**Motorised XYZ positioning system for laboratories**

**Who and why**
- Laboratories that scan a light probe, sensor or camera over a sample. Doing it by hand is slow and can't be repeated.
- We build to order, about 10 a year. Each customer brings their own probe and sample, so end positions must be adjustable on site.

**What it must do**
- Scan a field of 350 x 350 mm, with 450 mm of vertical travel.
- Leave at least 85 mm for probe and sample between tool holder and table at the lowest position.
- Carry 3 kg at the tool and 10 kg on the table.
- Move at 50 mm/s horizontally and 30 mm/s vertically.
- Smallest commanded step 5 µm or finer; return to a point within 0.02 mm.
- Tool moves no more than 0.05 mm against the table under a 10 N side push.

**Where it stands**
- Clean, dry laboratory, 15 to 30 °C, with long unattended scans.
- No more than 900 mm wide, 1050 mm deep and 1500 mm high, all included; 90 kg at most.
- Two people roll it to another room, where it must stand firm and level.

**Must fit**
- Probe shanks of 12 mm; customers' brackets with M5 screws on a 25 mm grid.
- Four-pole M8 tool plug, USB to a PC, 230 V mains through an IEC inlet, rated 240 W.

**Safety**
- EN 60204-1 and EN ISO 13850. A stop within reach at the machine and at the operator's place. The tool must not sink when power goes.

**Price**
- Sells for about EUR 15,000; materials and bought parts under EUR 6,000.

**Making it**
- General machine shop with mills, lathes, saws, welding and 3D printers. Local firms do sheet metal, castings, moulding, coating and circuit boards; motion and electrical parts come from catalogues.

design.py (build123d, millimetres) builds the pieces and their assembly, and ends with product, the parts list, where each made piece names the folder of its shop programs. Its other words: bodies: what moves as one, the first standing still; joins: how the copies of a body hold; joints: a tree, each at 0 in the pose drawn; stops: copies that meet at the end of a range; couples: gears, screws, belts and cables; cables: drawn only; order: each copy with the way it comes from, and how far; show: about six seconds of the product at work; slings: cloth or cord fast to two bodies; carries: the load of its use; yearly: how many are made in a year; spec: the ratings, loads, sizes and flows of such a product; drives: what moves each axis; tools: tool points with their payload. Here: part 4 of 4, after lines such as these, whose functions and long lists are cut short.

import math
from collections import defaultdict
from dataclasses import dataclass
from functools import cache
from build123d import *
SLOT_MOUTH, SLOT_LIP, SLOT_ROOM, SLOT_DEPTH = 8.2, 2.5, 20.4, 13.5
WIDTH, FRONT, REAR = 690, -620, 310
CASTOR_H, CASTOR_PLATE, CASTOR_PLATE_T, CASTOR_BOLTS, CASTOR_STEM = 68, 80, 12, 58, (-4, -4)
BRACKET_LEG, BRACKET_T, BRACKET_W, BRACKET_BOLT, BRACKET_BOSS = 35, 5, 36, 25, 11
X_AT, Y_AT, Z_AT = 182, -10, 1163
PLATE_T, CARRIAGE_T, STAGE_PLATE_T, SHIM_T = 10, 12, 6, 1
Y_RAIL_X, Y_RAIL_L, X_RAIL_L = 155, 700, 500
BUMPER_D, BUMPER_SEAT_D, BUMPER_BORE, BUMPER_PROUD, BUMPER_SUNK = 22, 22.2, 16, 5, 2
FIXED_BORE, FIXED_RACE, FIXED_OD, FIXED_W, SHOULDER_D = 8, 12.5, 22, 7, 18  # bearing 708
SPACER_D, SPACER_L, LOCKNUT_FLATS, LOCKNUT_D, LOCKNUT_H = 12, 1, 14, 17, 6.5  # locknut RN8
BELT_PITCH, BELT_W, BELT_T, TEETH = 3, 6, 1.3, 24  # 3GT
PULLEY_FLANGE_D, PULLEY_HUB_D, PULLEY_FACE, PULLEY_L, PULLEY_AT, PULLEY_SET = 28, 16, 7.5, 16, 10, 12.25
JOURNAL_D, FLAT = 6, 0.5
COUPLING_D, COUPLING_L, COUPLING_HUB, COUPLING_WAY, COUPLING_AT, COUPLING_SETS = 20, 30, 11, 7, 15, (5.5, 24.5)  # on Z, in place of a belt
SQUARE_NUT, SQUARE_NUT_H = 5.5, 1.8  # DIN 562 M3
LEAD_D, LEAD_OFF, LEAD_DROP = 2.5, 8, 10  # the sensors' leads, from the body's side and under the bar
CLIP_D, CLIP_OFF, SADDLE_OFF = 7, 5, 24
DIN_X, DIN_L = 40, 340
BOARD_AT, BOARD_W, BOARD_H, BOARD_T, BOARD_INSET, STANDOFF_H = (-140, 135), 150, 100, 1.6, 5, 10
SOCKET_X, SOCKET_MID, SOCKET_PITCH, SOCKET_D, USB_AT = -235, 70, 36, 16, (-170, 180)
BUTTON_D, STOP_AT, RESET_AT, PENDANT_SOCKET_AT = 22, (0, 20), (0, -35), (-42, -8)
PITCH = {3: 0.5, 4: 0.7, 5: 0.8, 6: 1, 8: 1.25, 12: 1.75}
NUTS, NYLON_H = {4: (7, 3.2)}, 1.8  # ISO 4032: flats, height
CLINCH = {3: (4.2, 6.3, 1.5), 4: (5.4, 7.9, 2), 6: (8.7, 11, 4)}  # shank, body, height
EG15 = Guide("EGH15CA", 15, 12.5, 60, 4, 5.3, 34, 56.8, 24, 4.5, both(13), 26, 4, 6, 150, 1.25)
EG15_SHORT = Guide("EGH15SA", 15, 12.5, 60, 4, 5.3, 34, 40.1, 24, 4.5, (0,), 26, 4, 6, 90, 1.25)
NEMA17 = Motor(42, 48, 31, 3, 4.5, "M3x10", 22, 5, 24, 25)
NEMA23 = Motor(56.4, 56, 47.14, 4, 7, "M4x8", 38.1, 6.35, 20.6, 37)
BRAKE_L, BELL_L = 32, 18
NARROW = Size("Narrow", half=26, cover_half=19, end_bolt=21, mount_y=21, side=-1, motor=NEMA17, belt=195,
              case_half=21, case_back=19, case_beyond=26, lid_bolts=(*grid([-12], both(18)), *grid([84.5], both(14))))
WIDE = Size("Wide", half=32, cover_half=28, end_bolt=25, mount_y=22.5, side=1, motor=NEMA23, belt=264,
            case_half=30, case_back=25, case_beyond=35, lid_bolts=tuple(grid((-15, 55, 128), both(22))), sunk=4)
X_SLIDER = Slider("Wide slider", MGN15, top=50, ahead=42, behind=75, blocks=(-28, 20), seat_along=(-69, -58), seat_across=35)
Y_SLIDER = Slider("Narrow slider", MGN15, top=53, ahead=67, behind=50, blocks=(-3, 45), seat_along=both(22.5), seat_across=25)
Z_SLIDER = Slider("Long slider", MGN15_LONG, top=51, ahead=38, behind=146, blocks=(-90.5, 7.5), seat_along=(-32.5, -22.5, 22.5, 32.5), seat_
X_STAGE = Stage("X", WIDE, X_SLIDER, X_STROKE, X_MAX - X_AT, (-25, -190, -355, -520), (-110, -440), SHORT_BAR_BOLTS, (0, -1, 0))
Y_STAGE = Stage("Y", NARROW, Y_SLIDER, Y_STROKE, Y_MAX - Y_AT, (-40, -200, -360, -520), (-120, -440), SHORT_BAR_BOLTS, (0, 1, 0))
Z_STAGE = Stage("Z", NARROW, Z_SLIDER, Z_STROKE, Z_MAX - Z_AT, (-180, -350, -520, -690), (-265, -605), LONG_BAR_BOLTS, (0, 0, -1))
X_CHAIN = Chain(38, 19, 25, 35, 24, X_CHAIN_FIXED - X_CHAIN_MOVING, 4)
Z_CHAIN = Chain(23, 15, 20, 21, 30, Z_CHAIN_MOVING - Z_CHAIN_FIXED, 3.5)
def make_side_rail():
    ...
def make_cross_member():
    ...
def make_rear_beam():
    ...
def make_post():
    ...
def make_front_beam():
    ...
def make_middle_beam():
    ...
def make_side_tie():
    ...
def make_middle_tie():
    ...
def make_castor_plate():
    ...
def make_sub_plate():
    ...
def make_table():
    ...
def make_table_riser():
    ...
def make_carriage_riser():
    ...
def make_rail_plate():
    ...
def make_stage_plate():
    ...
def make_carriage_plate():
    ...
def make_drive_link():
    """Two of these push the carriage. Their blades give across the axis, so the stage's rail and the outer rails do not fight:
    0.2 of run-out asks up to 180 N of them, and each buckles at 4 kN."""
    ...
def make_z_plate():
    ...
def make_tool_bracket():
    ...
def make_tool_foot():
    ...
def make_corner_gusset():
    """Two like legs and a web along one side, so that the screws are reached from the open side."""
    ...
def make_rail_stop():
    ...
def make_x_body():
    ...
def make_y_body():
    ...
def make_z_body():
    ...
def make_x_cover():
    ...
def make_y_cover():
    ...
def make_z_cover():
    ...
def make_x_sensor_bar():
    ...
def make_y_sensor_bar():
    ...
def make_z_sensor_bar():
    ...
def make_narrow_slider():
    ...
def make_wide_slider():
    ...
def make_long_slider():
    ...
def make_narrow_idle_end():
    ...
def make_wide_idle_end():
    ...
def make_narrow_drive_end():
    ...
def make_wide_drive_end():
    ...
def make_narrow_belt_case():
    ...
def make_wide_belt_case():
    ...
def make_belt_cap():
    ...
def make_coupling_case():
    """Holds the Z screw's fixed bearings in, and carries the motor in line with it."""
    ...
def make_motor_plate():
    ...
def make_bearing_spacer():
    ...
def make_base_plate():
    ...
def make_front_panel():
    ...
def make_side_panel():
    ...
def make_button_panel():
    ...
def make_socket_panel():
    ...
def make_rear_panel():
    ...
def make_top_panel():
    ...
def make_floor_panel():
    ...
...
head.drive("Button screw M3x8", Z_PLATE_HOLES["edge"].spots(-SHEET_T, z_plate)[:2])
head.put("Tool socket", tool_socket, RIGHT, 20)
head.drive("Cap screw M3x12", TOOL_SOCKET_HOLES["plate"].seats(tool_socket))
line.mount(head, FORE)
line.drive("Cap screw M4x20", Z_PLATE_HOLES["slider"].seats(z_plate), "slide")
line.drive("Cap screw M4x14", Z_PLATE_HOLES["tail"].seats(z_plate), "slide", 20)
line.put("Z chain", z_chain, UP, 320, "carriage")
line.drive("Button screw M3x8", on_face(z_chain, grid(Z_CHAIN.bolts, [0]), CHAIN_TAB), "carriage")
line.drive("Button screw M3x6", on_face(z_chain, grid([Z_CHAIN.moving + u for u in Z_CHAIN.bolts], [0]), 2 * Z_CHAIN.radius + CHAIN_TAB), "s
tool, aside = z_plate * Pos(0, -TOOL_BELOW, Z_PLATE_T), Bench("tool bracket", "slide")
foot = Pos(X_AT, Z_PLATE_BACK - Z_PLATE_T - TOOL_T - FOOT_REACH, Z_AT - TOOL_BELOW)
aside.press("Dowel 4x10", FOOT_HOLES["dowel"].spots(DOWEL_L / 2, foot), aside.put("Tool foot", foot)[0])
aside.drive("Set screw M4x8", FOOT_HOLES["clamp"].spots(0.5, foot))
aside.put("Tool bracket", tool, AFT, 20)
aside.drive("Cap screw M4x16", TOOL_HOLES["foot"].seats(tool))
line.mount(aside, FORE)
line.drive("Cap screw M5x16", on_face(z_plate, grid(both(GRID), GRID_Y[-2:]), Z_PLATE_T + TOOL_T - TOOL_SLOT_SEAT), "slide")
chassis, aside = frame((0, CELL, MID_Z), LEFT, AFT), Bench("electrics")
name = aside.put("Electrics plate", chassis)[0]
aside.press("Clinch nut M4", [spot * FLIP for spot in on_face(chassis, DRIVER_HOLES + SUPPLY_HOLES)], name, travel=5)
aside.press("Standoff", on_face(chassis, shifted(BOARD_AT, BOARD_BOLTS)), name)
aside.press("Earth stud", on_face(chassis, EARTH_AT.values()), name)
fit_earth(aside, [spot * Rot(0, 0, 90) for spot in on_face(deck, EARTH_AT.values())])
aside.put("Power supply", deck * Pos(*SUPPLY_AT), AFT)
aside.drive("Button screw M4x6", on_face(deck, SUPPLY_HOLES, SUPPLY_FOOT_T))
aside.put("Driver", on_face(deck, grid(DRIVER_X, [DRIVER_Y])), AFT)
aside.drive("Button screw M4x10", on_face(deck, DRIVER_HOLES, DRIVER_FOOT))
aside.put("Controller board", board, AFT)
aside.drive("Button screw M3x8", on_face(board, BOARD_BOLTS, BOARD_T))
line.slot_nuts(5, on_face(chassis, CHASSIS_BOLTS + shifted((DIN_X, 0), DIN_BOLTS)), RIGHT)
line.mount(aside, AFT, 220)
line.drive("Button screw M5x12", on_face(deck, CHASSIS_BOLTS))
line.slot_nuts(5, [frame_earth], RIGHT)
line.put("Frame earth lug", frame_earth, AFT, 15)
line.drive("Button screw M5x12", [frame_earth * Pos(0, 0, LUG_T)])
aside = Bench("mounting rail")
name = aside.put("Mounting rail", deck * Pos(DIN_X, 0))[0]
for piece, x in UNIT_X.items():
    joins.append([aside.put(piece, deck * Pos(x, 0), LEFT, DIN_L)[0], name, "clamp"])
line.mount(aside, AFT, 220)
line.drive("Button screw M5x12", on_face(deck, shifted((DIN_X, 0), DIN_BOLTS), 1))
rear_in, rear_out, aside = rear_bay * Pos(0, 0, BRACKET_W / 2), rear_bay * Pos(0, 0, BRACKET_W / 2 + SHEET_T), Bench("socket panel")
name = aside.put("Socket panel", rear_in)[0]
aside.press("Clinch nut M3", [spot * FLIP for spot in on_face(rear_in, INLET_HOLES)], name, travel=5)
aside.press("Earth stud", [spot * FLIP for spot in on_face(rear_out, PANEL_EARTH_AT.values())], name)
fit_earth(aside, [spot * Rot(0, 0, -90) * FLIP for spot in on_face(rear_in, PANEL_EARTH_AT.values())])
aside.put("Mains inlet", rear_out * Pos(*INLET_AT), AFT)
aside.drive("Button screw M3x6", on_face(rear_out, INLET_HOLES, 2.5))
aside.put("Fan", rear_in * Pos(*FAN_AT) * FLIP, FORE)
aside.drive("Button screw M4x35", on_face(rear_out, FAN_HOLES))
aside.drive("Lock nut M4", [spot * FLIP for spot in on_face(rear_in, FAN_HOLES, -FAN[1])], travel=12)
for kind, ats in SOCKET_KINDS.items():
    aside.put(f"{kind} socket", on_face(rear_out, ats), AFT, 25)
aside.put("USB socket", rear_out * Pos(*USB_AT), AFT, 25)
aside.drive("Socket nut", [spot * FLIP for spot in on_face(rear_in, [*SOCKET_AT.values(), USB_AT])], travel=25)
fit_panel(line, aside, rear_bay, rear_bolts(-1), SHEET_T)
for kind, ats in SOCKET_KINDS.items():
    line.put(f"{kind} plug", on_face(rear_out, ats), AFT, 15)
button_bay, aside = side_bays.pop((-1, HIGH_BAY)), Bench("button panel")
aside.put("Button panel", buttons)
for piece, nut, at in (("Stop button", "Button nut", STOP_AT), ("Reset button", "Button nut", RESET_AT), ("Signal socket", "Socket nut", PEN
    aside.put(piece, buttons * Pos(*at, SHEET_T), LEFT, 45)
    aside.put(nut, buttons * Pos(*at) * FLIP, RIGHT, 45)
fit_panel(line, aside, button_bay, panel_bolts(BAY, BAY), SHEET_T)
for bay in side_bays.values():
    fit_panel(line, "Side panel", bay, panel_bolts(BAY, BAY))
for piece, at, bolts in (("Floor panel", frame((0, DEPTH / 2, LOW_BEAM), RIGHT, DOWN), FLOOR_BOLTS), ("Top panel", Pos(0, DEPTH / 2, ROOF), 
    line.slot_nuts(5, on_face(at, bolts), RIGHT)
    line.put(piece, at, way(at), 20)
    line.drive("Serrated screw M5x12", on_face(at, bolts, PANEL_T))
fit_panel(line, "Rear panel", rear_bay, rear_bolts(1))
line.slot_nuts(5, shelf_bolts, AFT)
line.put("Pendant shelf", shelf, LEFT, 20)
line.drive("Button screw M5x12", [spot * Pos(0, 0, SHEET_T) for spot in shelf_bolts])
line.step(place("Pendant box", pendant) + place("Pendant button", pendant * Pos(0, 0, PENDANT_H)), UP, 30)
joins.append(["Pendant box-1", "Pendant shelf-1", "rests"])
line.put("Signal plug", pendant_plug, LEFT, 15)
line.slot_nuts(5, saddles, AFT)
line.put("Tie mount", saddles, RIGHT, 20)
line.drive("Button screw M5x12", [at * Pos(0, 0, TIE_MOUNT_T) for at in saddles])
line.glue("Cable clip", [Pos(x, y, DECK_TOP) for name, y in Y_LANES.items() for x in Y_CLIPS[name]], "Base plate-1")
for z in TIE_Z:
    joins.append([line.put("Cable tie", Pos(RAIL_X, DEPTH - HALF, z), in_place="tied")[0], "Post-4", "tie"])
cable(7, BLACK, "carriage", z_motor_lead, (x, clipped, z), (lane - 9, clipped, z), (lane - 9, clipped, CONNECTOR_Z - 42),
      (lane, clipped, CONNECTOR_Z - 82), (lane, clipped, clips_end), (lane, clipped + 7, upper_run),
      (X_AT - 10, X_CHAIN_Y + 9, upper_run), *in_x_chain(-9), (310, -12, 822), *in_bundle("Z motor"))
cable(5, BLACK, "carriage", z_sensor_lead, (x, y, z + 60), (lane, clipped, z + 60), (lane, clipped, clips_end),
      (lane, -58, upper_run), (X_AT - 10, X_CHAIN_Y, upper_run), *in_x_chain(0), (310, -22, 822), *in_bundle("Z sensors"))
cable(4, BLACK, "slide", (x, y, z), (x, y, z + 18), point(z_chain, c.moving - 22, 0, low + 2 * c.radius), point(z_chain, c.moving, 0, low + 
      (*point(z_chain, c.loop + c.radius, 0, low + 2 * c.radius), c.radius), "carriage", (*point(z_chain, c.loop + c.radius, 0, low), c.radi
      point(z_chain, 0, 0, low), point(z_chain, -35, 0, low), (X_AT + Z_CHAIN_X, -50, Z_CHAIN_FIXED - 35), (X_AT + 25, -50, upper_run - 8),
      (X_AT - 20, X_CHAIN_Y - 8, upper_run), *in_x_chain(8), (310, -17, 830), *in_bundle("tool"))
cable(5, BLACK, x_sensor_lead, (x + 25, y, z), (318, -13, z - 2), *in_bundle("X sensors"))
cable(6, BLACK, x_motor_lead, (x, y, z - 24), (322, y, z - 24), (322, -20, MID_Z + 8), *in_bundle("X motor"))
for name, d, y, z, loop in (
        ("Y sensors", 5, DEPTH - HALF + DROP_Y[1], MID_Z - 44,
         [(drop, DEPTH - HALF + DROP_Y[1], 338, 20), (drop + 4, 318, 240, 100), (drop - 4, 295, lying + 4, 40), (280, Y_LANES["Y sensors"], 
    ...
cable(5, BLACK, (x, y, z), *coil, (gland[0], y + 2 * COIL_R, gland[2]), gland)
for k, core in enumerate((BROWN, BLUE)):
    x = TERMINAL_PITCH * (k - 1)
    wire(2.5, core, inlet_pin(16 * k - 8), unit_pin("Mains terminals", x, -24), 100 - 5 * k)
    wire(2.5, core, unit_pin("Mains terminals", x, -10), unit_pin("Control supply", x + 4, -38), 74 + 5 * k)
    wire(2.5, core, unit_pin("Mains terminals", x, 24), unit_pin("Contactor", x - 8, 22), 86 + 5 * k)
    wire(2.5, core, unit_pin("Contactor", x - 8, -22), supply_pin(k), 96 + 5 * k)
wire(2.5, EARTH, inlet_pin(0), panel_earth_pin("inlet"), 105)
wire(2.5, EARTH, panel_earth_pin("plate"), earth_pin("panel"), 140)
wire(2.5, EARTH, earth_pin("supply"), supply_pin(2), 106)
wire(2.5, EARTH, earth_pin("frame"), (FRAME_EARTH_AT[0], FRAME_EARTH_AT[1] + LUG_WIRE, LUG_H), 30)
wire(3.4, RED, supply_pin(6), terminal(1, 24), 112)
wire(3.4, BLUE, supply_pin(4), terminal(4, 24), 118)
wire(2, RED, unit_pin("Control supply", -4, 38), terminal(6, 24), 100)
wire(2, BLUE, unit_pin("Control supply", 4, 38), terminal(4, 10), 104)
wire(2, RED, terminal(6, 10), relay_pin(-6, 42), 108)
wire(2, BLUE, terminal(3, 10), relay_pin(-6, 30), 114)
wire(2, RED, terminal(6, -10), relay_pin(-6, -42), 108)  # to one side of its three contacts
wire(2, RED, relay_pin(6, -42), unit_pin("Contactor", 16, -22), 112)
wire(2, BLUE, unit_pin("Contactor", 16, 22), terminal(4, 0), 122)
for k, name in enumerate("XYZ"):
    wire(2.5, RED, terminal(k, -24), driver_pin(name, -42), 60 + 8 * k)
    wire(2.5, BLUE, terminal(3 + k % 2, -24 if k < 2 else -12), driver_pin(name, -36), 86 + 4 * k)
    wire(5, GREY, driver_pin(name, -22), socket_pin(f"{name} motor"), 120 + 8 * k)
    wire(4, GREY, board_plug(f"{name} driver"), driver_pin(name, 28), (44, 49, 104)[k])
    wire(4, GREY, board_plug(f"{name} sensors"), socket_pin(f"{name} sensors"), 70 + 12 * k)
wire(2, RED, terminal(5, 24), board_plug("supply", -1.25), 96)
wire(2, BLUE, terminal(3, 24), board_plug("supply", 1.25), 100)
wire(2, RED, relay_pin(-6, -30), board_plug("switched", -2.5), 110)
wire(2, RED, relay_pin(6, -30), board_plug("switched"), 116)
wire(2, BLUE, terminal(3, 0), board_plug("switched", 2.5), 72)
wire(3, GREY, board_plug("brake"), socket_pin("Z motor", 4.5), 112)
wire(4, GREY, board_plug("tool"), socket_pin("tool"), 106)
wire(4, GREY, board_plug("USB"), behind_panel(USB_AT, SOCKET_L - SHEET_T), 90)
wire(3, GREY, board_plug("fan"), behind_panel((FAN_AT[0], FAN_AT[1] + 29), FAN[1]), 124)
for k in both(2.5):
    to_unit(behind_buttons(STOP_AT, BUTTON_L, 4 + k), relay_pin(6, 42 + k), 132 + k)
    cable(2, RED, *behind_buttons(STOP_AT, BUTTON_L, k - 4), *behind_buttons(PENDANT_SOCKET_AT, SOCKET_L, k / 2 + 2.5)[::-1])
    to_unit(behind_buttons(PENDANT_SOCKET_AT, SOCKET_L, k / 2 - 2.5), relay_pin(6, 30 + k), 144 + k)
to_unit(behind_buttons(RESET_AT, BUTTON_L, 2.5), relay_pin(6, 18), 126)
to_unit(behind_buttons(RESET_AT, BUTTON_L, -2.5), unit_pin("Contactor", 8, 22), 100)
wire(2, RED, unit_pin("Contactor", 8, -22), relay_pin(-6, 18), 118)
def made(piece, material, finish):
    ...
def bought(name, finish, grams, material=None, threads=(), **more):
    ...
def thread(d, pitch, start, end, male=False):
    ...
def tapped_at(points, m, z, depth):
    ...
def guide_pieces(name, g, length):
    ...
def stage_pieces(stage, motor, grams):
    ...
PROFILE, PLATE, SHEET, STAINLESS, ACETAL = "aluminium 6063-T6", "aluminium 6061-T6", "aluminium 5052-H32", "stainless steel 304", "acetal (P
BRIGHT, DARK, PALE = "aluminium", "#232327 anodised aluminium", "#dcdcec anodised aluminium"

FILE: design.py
MADE = [
    (PROFILE, BRIGHT, ("Side rail", "Cross member", "Rear beam", "Post", "Front beam", "Middle beam", "Side tie", "Middle tie")),
    (PROFILE, DARK, ("X sensor bar", "Y sensor bar", "Z sensor bar")),
    (PLATE, DARK, ("Sub plate", "Table", "Table riser", "Rail plate", "Stage plate", "Carriage plate", "Carriage riser", "Z plate",
                   "X body", "Y body", "Z body", "Narrow slider", "Wide slider", "Long slider", "Drive link", "Narrow idle end", "Wide idle end",
                   "Corner gusset")),
    (PLATE, BRIGHT, ("Castor plate", "Narrow drive end", "Wide drive end")),
    (PLATE, "#55565e anodised aluminium", ("Narrow belt case", "Wide belt case", "Coupling case", "Motor plate")),
    (PLATE, PALE, ("Tool bracket", "Tool foot")),
    (SHEET, DARK, ("Base plate", "Front panel", "Side panel", "Button panel", "Rear panel", "Floor panel", "Belt lid", "Case strip",
                   "Chain tray", "X chain bracket", "Chain support", "Z chain bracket", "Pendant shelf")),
    (SHEET, "#bcd6a4 paint", ("Top panel",)),
    (SHEET, BRIGHT, ("Electrics plate", "Socket panel")),
    (STAINLESS, "stainless steel", ("X cover", "Y cover", "Z cover", "Dog", "Narrow shim")),
    ("stainless steel 303", "stainless steel", ("Bearing spacer",)),
    (ACETAL, "black plastic", ("Rail stop",)),
    (ACETAL, "#e6dc32 plastic", ("Belt cap",)),
    ("PET", "white plastic", ("Label",)),
    ("FR4", "green plastic", ("Controller board",))]
STANDARDS = {"Cap screw": "ISO4762", "Button screw": "ISO7380", "Countersunk screw": "ISO10642", "Set screw": "ISO4026",
             "Nut": "ISO4032", "Lock nut": "ISO10511", "Dowel": "ISO2338", "Clinch nut": "CLINCH"}
CASTOR = "levelling castor, wheel 42, M12 stem with locking patch, 50 kg"
FIXED_BEARING = "angular-contact ball bearing 708, 8 x 22 x 7, one of a matched DF pair with light preload"
PENDANT_STOP = "latching emergency stop button in a pendant box, two break contacts, with coiled lead"
PULLEY = f"timing pulley 3GT, {TEETH} teeth, for a {BELT_W} mm belt, bore"
PULLEY_THREAD = [thread(3, 0.5, *[(x * r, y * r, PULLEY_SET) for r in (PULLEY_HUB_D / 2, 3.2)]) for x, y in ((0, -1), (-1, 0))]
COUPLING_THREAD = [thread(3, 0.5, *[(x * r, y * r, z) for r in (COUPLING_D / 2, 3.2)]) for z in COUPLING_SETS for x, y in ((0, -1), (-1, 0))]
BUTTON_THREAD = [thread(BUTTON_D, 1, (0, 0, -12), (0, 0, 0), True)]
SOCKET_THREAD = [thread(SOCKET_D, 1.5, (0, 0, -12), (0, 0, 0), True)]
CODINGS = {"Motor": "M-coded, six poles, 8 A", "Signal": "A-coded, five poles, 4 A"}  # neither plug fits the other socket
pieces = {
    **{k: v for material, finish, names in MADE for piece in names for k, v in made(piece, material, finish).items()},
    **{piece: {"bought": f"{STANDARDS[kind]} {size}", "finish": "stainless steel"} for piece in places for kind, _, size in [piece.rpartition(" ")] if kind in STANDARDS},
    **{f"Slot nut M{m}": bought(f"serrated hammer nut M{m} with spring, for an 8 mm slot", "zinc steel", 4, "steel", tapped_at([(0, 0)], m, -0.5, 0.5 - SLOT_NUT_DEPTH)) for m in (5, 6)},
    "Serrated screw M5x12": bought("flanged button screw M5x12, serrated under its head", "stainless steel", 3, STAINLESS, [thread(5, PITCH[5], (0, 0, -12), (0, 0, 0), True)]),
    "Square nut": bought("square nut DIN 562 M3", "stainless steel", 0.3, STAINLESS, tapped_at([(0, 0)], 3, SQUARE_NUT_H, -SQUARE_NUT_H)),
    "Sliding nut M8": bought("sliding nut M8 for an 8 mm slot", "zinc steel", 16, "steel", tapped_at([(0, 0)], 8, -SLOT_LIP, -SLIDING_NUT_H)),
    "Corner bracket": bought("die-cast corner bracket 35 x 35 x 36 with M5 panel thread", "aluminium", 42, "aluminium A380",
                             tapped_at([(BRACKET_BOSS, BRACKET_BOSS)], 5, BRACKET_W / 2, -BRACKET_W)),
    "End cap": bought("profile end cap 40 x 40 with barbed peg", "light grey plastic", 6, "PA6"),
    "Castor housing": bought(CASTOR, "#ece9df paint", 270, "aluminium A380", [thread(12, 1.75, (0, 0, CASTOR_H + 14), (0, 0, CASTOR_H), True)]),
    "Castor wheel": bought(CASTOR, "black plastic", 35, "PA6"),
    "Castor pad": bought(CASTOR, "black rubber", 45, "steel"),
    **guide_pieces("Y", EG15, Y_RAIL_L), **guide_pieces("X", EG15_SHORT, X_RAIL_L),
    **stage_pieces(X_STAGE, "stepper motor NEMA 23 with M4 flange threads, 56 long, 24 V, 2.8 A, 1.0 N m", (420, 170)),
    **stage_pieces(Y_STAGE, "stepper motor NEMA 17, 48 long, 24 V, 1.7 A, 0.5 N m", (280, 80)),
    **stage_pieces(Z_STAGE, "stepper motor NEMA 17 with spring-applied brake, 24 V, 1.7 A, 0.5 N m", (470, 90)),
    "Fixed bearing inner ring": bought(FIXED_BEARING, "steel", 4, "bearing steel 100Cr6"),
    "Fixed bearing outer ring": bought(FIXED_BEARING, "steel", 8, "bearing steel 100Cr6"),
    "Floating bearing inner ring": {"bought": "BEARING 696"},
    "Floating bearing outer ring": {"bought": "BEARING 696"},
    "Circlip": bought("circlip DIN 471, 6 x 0.7", "blackened steel", 0.1, "spring steel", flexible=True),
    "Locknut": bought("bearing locknut RN8, M8 x 1, with locking screw", "blackened steel", 7, "steel C45", [thread(FIXED_BORE, 1, (0, 0, 0), (0, 0, LOCKNUT_H))]),
    "Bumper": bought("urethane bumper ring 22 x 16 x 7", "black rubber", 1.5, "TPU"),
    "Screw pulley": bought(f"{PULLEY} {JOURNAL_D}", "aluminium", 13, PLATE, PULLEY_THREAD),
    "Coupling": bought(f"jaw coupling {COUPLING_D} x {COUPLING_L}, bores {JOURNAL_D} and {NEMA17.shaft}, two set screws in each hub", "aluminium", 22, PLATE, COUPLING_THREAD),
    **{f"{s.name} motor pulley": bought(f"{PULLEY} {s.motor.shaft}", "aluminium", 13, PLATE, PULLEY_THREAD) for s in (NARROW, WIDE)},
    **{f"{s.name} belt": bought(f"timing belt {s.belt}-3GT-{BELT_W}", "black rubber", round(s.belt / 65), "rubber CR") for s in (NARROW, WIDE)},
    "Sensor": bought("slotted photo sensor 24 V, open collector, with three-core lead", "black plastic", 3, "PC"),
    "Sensor junction": bought("three-way sensor junction block with plugs", "black plastic", 8, "PA6"),
    "X chain": bought("cable chain 15 x 30, R35, 24 links, end brackets with strain-relief combs", "black plastic", 190, "PA6-GF30"),
    "Z chain": bought("cable chain 10 x 16, R21, 30 links, end brackets with strain-relief combs", "black plastic", 95, "PA6-GF30"),
    "Tool socket": bought("M8 socket block, four poles, keyed", "black plastic", 8, "PA6"),
    "Lead connector": bought("M12 cable plug and coupler, A-coded, five poles", "nickel", 25, "brass C360"),
    "Tie mount": bought("screwed cable tie mount with tie", "black plastic", 2, "PA6"),
    "Lead clip": bought(f"self-adhesive clip for a {LEAD_D} mm lead", "black plastic", 0.3, "PA6"),
    "Cable clip": bought(f"self-adhesive clip for cables of 5 to {CLIP_D} mm", "black plastic", 0.6, "PA6"),
    "Cable saddle": bought(f"self-adhesive stand-off saddle, {SADDLE_OFF} high, for cables of 5 to {CLIP_D} mm", "black plastic", 1, "PA6"),
    "Cable tie": bought("cable tie 4.5 x 250", "black plastic", 1, "PA6", flexible=True),
    "Standoff": {"bought": f"STANDOFF M3x{STANDOFF_H}"},
    "Earth stud": {"bought": "STUD M4x12"},
    "Earth lug": bought("ring terminal M4 for one earth wire", "brass", 2, "brass C260"),
    "Frame earth lug": bought("earth terminal M5 for an 8 mm slot, with teeth that cut through anodising", "zinc steel", 5, "steel"),
    "Toothed washer": bought("toothed lock washer DIN 6798 A 4.3", "zinc steel", 0.1, "spring steel"),
    "Power supply": bought("enclosed power supply 230 V to 24 V, 8.8 A, 200 W, with soft start, overload cut-out, terminal cover and feet", "aluminium", 660, SHEET),
    "Control supply": bought("rail power supply 230 V to 24 V, 1.5 A, 36 W, class II, with overload cut-out and rail clip", "grey plastic", 120, "PC V0"),
    "Contactor": bought("contactor 230 V 9 A, coil 24 V 3 W with suppressor, mirror contact and rail clip", "grey plastic", 220, "PA6 V0"),
    "Driver": bought("two-phase stepper driver 24 V, 4.2 A peak, with 24 V pulse inputs, alarm output and screw plugs", "black paint", 230, PROFILE),
    "Mounting rail": bought(f"mounting rail EN 60715, 35 x 7.5 x {DIN_L}", "zinc steel", 60, "steel"),
    "Safety relay": bought("two-channel safety relay 24 V, three contacts 6 A, manual reset, with rail clip", "#e8c820 plastic", 170, "PA6 V0"),
    "Terminals": bought("seven terminal blocks 4 mm2, three with a 4 A fuse, with bridges, end clamps and rail clip", "grey plastic", 90, "PA6 V0"),
    "Mains terminals": bought("terminal blocks 2.5 mm2 for live and neutral, 230 V, with cover, end clamp and rail clip", "grey plastic", 30, "PA6 V0"),
    "Mains inlet": bought("mains inlet IEC C14 with switch, 4 A fuse, filter and insulating boot, 230 V", "black plastic", 110, "PA6 V0"),
    "Fan": bought("fan 60 x 25, 24 V 2 W, with two-core lead", "black plastic", 60, "PBT-GF30 V0"),
    **{f"{kind} socket": bought(f"M12 panel socket, {coding}", "nickel", 18, "brass C360", SOCKET_THREAD + [thread(12, 1, (0, 0, SOCKET_FLANGE), (0, 0, -5))])
       for kind, coding in CODINGS.items()},
    "USB socket": bought("USB B panel socket, M16", "nickel", 18, "brass C360", SOCKET_THREAD),
    "Socket nut": {"bought": "ISO4035 M16x1.5"},
    **{f"{kind} plug": bought(f"angled M12 plug, {coding}", "black plastic", 20, "PA6", [thread(12, 1, (0, 0, -4), (0, 0, SOCKET_FLANGE), True)])
       for kind, coding in CODINGS.items()},
    "Stop button": bought("latching emergency stop button 22 mm, two break contacts", "red plastic", 45, "PA6 V0", BUTTON_THREAD),
    "Pendant box": bought(PENDANT_STOP, "#e8c820 plastic", 130, "PC V0"),
    "Pendant button": bought(PENDANT_STOP, "red plastic", 45, "PA6 V0"),
    "Reset button": bought("push button 22 mm, one make contact", "blue plastic", 25, "PA6 V0", BUTTON_THREAD),
    "Button nut": bought("ring nut M22 x 1", "black plastic", 2, "PA6", [thread(BUTTON_D, 1, (0, 0, 0), (0, 0, 6))]),
}


def copies(piece, shape):
    return [at * shape for at in places[piece]]


if __name__ == "__main__":
    assembly = Compound(children=[
        *copies("Cross member", make_cross_member()),  # Cross member
        *copies("Side rail", make_side_rail()),  # Side rail
        *copies("Side tie", make_side_tie()),  # Side tie
        *copies("Castor plate", make_castor_plate()),  # Castor plate
        *copies("Base plate", make_base_plate()),  # Base plate
        *copies("Y body", make_y_body()),  # Y body
        *copies("Narrow slider", make_narrow_slider()),  # Narrow slider
        *copies("Narrow idle end", make_narrow_idle_end()),  # Narrow idle end
        *copies("Narrow drive end", make_narrow_drive_end()),  # Narrow drive end
        *copies("Bearing spacer", make_bearing_spacer()),  # Bearing spacer
        *copies("Narrow belt case", make_narrow_belt_case()),  # Narrow belt case
        *copies("Belt cap", make_belt_cap()),  # Belt cap
        *copies("Coupling case", make_coupling_case()),  # Coupling case
        *copies("Motor plate", make_motor_plate()),  # Motor plate
        *copies("Y sensor bar", make_y_sensor_bar()),  # Y sensor bar
        *copies("Dog", make_dog()),  # Dog
        *copies("Y cover", make_y_cover()),  # Y cover
        *copies("Sub plate", make_sub_plate()),  # Sub plate
        *copies("Rail stop", make_rail_stop()),  # Rail stop
        *copies("Table riser", make_table_riser()),  # Table riser
        *copies("Narrow shim", make_narrow_shim()),  # Narrow shim
        *copies("Table", make_table()),  # Table
        *copies("Post", make_post()),  # Post
        *copies("Middle tie", make_middle_tie()),  # Middle tie
        *copies("Front beam", make_front_beam()),  # Front beam
        *copies("Middle beam", make_middle_beam()),  # Middle beam
        *copies("Corner gusset", make_corner_gusset()),  # Corner gusset
        *copies("Rear beam", make_rear_beam()),  # Rear beam
        *copies("Front panel", make_front_panel()),  # Front panel
        *copies("Label", make_label()),  # Label
        *copies("Rail plate", make_rail_plate()),  # Rail plate
        *copies("Carriage riser", make_carriage_riser()),  # Carriage riser
        *copies("Chain tray", make_chain_tray()),  # Chain tray
        *copies("Stage plate", make_stage_plate()),  # Stage plate
        *copies("X body", make_x_body()),  # X body
        *copies("Wide slider", make_wide_slider()),  # Wide slider
        *copies("Wide idle end", make_wide_idle_end()),  # Wide idle end
        *copies("Wide drive end", make_wide_drive_end()),  # Wide drive end
        *copies("Wide belt case", make_wide_belt_case()),  # Wide belt case
        *copies("Belt lid", make_belt_lid()),  # Belt lid
        *copies("Case strip", make_case_strip()),  # Case strip
        *copies("X sensor bar", make_x_sensor_bar()),  # X sensor bar
        *copies("X cover", make_x_cover()),  # X cover
        *copies("Drive link", make_drive_link()),  # Drive link
        *copies("Z body", make_z_body()),  # Z body
        *copies("Long slider", make_long_slider()),  # Long slider
        *copies("Z sensor bar", make_z_sensor_bar()),  # Z sensor bar
        *copies("Z cover", make_z_cover()),  # Z cover
        *copies("Carriage plate", make_carriage_plate()),  # Carriage plate
        *copies("X chain bracket", make_x_chain_bracket()),  # X chain bracket
        *copies("Chain support", make_chain_support()),  # Chain support
        *copies("Z plate", make_z_plate()),  # Z plate
        *copies("Z chain bracket", make_z_chain_bracket()),  # Z chain bracket
        *copies("Tool foot", make_tool_foot()),  # Tool foot
        *copies("Tool bracket", make_tool_bracket()),  # Tool bracket
        *copies("Electrics plate", make_electrics_plate()),  # Electrics plate
        *copies("Controller board", make_controller_board()),  # Controller board
        *copies("Socket panel", make_socket_panel()),  # Socket panel
        *copies("Rear panel", make_rear_panel()),  # Rear panel
        *copies("Side panel", make_side_panel()),  # Side panel
        *copies("Button panel", make_button_panel()),  # Button panel
        *copies("Floor panel", make_floor_panel()),  # Floor panel
        *copies("Top panel", make_top_panel()),  # Top panel
        *copies("Pendant shelf", make_pendant_shelf()),  # Pendant shelf
        *copies("End cap", make_end_cap()),  # End cap
        *copies("Y inner rail", make_rail(Y_SLIDER.guide, Y_STAGE.rail)),  # Y inner rail
        *copies("Y inner block", make_block(Y_SLIDER.guide)),  # Y inner block
        *copies("Y ball screw", make_ball_screw(Y_STAGE)),  # Y ball screw
        *copies("Y ball nut", make_ball_nut()),  # Y ball nut
        *copies("Floating bearing inner ring", make_floating_ring(outer=False)),  # Floating bearing inner ring
        *copies("Floating bearing outer ring", make_floating_ring(outer=True)),  # Floating bearing outer ring
        *copies("Circlip", make_circlip()),  # Circlip
        *copies("Bumper", make_ring(BUMPER_BORE, BUMPER_D, BUMPER_SUNK + BUMPER_PROUD)),  # Bumper
        *copies("Fixed bearing inner ring", make_ring(FIXED_BORE, FIXED_RACE, FIXED_W)),  # Fixed bearing inner ring
        *copies("Fixed bearing outer ring", make_outer_ring(FIXED_RACE, FIXED_OD, FIXED_W)),  # Fixed bearing outer ring
        *copies("Locknut", make_locknut()),  # Locknut
        *copies("Y motor stator", make_stator(NEMA17, MOTOR_PLUG["Y"])),  # Y motor stator
        *copies("Y motor rotor", make_rotor(NEMA17)),  # Y motor rotor
        *copies("Screw pulley", make_pulley(JOURNAL_D)),  # Screw pulley
        *copies("Narrow motor pulley", make_pulley(NEMA17.shaft)),  # Narrow motor pulley
        *copies("Narrow belt", make_belt(NARROW)),  # Narrow belt
        *copies("Sensor", make_sensor()),  # Sensor
        *copies("Sensor junction", make_junction()),  # Sensor junction
        *copies("Lead clip", make_clip(LEAD_D, LEAD_OFF)),  # Lead clip
        *copies("Y rail", make_rail(EG15, Y_RAIL_L)),  # Y rail
        *copies("Y block", make_block(EG15)),  # Y block
        *copies("Corner bracket", make_corner_bracket()),  # Corner bracket
        *copies("Castor housing", make_castor_housing()),  # Castor housing
        *copies("Castor wheel", make_castor_wheel()),  # Castor wheel
        *copies("Castor pad", make_castor_pad()),  # Castor pad
        *copies("X rail", make_rail(EG15_SHORT, X_RAIL_L)),  # X rail
        *copies("X block", make_block(EG15_SHORT)),  # X block
        *copies("X chain", make_chain(X_CHAIN)),  # X chain
        *copies("X inner rail", make_rail(X_SLIDER.guide, X_STAGE.rail)),  # X inner rail
        *copies("X inner block", make_block(X_SLIDER.guide)),  # X inner block
        *copies("X ball screw", make_ball_screw(X_STAGE)),  # X ball screw
        *copies("X ball nut", make_ball_nut()),  # X ball nut
        *copies("X motor stator", make_stator(NEMA23, MOTOR_PLUG["X"], front=BELL_L)),  # X motor stator
        *copies("X motor rotor", make_rotor(NEMA23)),  # X motor rotor
        *copies("X motor bell", make_motor_bell(NEMA23)),  # X motor bell
        *copies("Wide motor pulley", make_pulley(NEMA23.shaft)),  # Wide motor pulley
        *copies("Wide belt", make_belt(WIDE)),  # Wide belt
        *copies("Coupling", make_coupling()),  # Coupling
        *copies("Z inner rail", make_rail(Z_SLIDER.guide, Z_STAGE.rail)),  # Z inner rail
        *copies("Z inner block", make_block(Z_SLIDER.guide)),  # Z inner block
        *copies("Z ball screw", make_ball_screw(Z_STAGE)),  # Z ball screw
        *copies("Z ball nut", make_ball_nut()),  # Z ball nut
        *copies("Z motor stator", make_stator(NEMA17, MOTOR_PLUG["Z"], brake=BRAKE_L)),  # Z motor stator
        *copies("Z motor rotor", make_rotor(NEMA17)),  # Z motor rotor
        *copies("Cable saddle", make_clip(CLIP_D, SADDLE_OFF)),  # Cable saddle
        *copies("Lead connector", make_connector()),  # Lead connector
        *copies("Tool socket", make_tool_socket()),  # Tool socket
        *copies("Z chain", make_chain(Z_CHAIN)),  # Z chain
        *copies("Standoff", make_ring(3, CLINCH[3][0], STANDOFF_H)),  # Standoff
        *copies("Earth stud", make_stud()),  # Earth stud
        *copies("Earth lug", make_earth_lug(4, 9)),  # Earth lug
        *copies("Toothed washer", make_toothed_washer()),  # Toothed washer
        *copies("Power supply", make_power_supply()),  # Power supply
        *copies("Driver", make_driver()),  # Driver
        *copies("Frame earth lug", make_earth_lug(5, 16)),  # Frame earth lug
        *copies("Mounting rail", make_mounting_rail()),  # Mounting rail
        *copies("Terminals", make_terminals()),  # Terminals
        *copies("Safety relay", make_safety_relay()),  # Safety relay
        *copies("Control supply", make_control_supply()),  # Control supply
        *copies("Mains terminals", make_mains_terminals()),  # Mains terminals
        *copies("Contactor", make_contactor()),  # Contactor
        *copies("Mains inlet", make_mains_inlet()),  # Mains inlet
        *copies("Fan", make_fan()),  # Fan
        *copies("Motor socket", make_socket()),  # Motor socket
        *copies("Signal socket", make_socket()),  # Signal socket
        *copies("USB socket", make_socket(usb=True)),  # USB socket
        *copies("Socket nut", make_nut(SOCKET_D, 24, 8)),  # Socket nut
        *copies("Motor plug", make_plug()),  # Motor plug
        *copies("Signal plug", make_plug()),  # Signal plug
        *copies("Stop button", make_button(mushroom=True)),  # Stop button
        *copies("Button nut", make_ring(BUTTON_D, 30, 6)),  # Button nut
        *copies("Reset button", make_button(mushroom=False)),  # Reset button
        *copies("Pendant box", make_pendant_box()),  # Pendant box
        *copies("Pendant button", make_button(mushroom=True)),  # Pendant button
        *copies("Tie mount", make_tie_mount()),  # Tie mount
        *copies("Cable clip", make_clip(CLIP_D, CLIP_OFF)),  # Cable clip
        *copies("Cable tie", make_cable_tie()),  # Cable tie
        *copies("Button screw M3x6", make_button_screw(3, 6)),  # Button screw M3x6
        *copies("Button screw M3x8", make_button_screw(3, 8)),  # Button screw M3x8
        *copies("Button screw M3x10", make_button_screw(3, 10)),  # Button screw M3x10
        *copies("Button screw M3x20", make_button_screw(3, 20)),  # Button screw M3x20
        *copies("Button screw M4x6", make_button_screw(4, 6)),  # Button screw M4x6
        *copies("Button screw M4x10", make_button_screw(4, 10)),  # Button screw M4x10
        *copies("Button screw M4x16", make_button_screw(4, 16)),  # Button screw M4x16
        *copies("Button screw M4x35", make_button_screw(4, 35)),  # Button screw M4x35
        *copies("Button screw M5x12", make_button_screw(5, 12)),  # Button screw M5x12
        *copies("Button screw M6x14", make_button_screw(6, 14)),  # Button screw M6x14
        *copies("Button screw M8x14", make_button_screw(8, 14)),  # Button screw M8x14
        *copies("Button screw M8x20", make_button_screw(8, 20)),  # Button screw M8x20
        *copies("Cap screw M3x10", make_cap_screw(3, 10)),  # Cap screw M3x10
        *copies("Cap screw M3x12", make_cap_screw(3, 12)),  # Cap screw M3x12
        *copies("Cap screw M3x16", make_cap_screw(3, 16)),  # Cap screw M3x16
        *copies("Cap screw M4x8", make_cap_screw(4, 8)),  # Cap screw M4x8
        *copies("Cap screw M4x12", make_cap_screw(4, 12)),  # Cap screw M4x12
        *copies("Cap screw M4x14", make_cap_screw(4, 14)),  # Cap screw M4x14
        *copies("Cap screw M4x16", make_cap_screw(4, 16)),  # Cap screw M4x16
        *copies("Cap screw M4x20", make_cap_screw(4, 20)),  # Cap screw M4x20
        *copies("Cap screw M4x25", make_cap_screw(4, 25)),  # Cap screw M4x25
        *copies("Cap screw M5x16", make_cap_screw(5, 16)),  # Cap screw M5x16
        *copies("Cap screw M6x12", make_cap_screw(6, 12)),  # Cap screw M6x12
        *copies("Cap screw M6x14", make_cap_screw(6, 14)),  # Cap screw M6x14
        *copies("Cap screw M6x16", make_cap_screw(6, 16)),  # Cap screw M6x16
        *copies("Cap screw M8x45", make_cap_screw(8, 45)),  # Cap screw M8x45
        *copies("Clinch nut M3", make_clinch_nut(3)),  # Clinch nut M3
        *copies("Clinch nut M4", make_clinch_nut(4)),  # Clinch nut M4
        *copies("Clinch nut M6", make_clinch_nut(6)),  # Clinch nut M6
        *copies("Countersunk screw M6x16", make_countersunk_screw(6, 16)),  # Countersunk screw M6x16
        *copies("Dowel 4x10", make_dowel()),  # Dowel 4x10
        *copies("Lock nut M4", make_lock_nut(4)),  # Lock nut M4
        *copies("Nut M4", make_nut(4, *NUTS[4])),  # Nut M4
        *copies("Serrated screw M5x12", make_serrated_screw(5, 12)),  # Serrated screw M5x12
        *copies("Set screw M3x5", make_set_screw(3, 5)),  # Set screw M3x5
        *copies("Set screw M4x8", make_set_screw(4, 8)),  # Set screw M4x8
        *copies("Sliding nut M8", make_sliding_nut()),  # Sliding nut M8
        *copies("Slot nut M5", make_slot_nut(5)),  # Slot nut M5
        *copies("Slot nut M6", make_slot_nut(6)),  # Slot nut M6
        *copies("Square nut", make_square_nut()),  # Square nut
    ])

# Supply rails:
#   230 V, 1.4 A: mains inlet (switch, 4 A fuse, filter) to the mains terminals; from there the control supply and, through the contactor, the power supply.
#   Earth: inlet to a stud of its own on the bare socket panel; from a second to the bare electrics plate, and from there to power supply and frame.
#     Serrated nuts carry it on from profile to profile, and serrated screws to each panel.
#   24 V control, 1.5 A, always on: the safety relay, and the controller board with its sensors, fan and tool. The relay's three contacts switch it to
#     the contactor's coil (0.13 A), to the brake (0.2 A) and to the common of the drivers' pulse inputs (RUN, 0.07 A); each supply cuts out on overload.
#   24 V drive, 8.8 A: power supply through a 4 A fuse to each driver (1.5 mm2). No contact lies in it: the supply starts softly, and charges the drivers.
#   5 V, 0.2 A: the board's own regulator, through a blocking diode, for its module and the chain of the drivers' alarm outputs.
# Loads and inputs:
#   X motor 2.8 A, Y and Z motors 1.7 A: each from its driver (4.2 A), through its socket (8 A) and a 0.75 mm2 cable; Z through the X chain.
#   Z brake, 0.2 A: its own relay contact, a 0.5 A fuse and two switches in series on the board, through two more cores of the Z motor cable.
#     It is lifted only while the relay is in, the module asks for it and all three drivers report ready; a Zener clamp lets it fall in within 20 ms.
#   Tool: 24 V, trigger and input from the board, through both chains to the socket on the Z plate. Fan: the board's 24 V.
#   Stop button and pendant (in series, two channels) and reset button: the safety relay's inputs. A stop ends the pulses, drops the brake and opens the
#     contactor at once; the motors hold on the charge of supply and drivers while the brake closes, and are then dead.
product = {
    "name": "XYZ cartesian stage system",
    "yearly": 10,
    "pieces": pieces,
    "bodies": {"frame": bodies["frame"], **bodies},
    "joins": joins,
    "joints": sorted(joints, key=lambda j: j["on"] != "frame"),
    "stops": stops,
    "couples": couples,
    "drives": drives,
    "slings": [["X chain-1", "frame", "carriage"], ["Z chain-1", "carriage", "slide"]],
    "cables": cables,
    "order": line.steps,
    "tools": [{"on": "Tool foot-1", "at": point(foot, 0, 0, 0), "payload_kg": 3},
              {"on": "Table-1", "at": point(table, 0, 0, PLATE_T), "payload_kg": 10}],
    "carries": [{"on": ["Table-1"], "newtons": 100}, {"on": ["Tool foot-1"], "newtons": 30}],
    "show": [{"move": {"x": -X_AT, "y": -190}, "seconds": 1.2},
             {"move": {"z": -480}, "seconds": 1.2},
             {"move": {"x": -270}, "seconds": 0.6},
             {"move": {"y": -330}, "seconds": 0.7},
             {"move": {"x": -60}, "seconds": 1.1},
             {"move": {"x": 0, "y": 0, "z": 0}, "seconds": 1.4}],
    "spec": {"grams": 67600,
             "size": [None, REAR - FRONT, 1379], "volts": 230, "watts": 240},
}
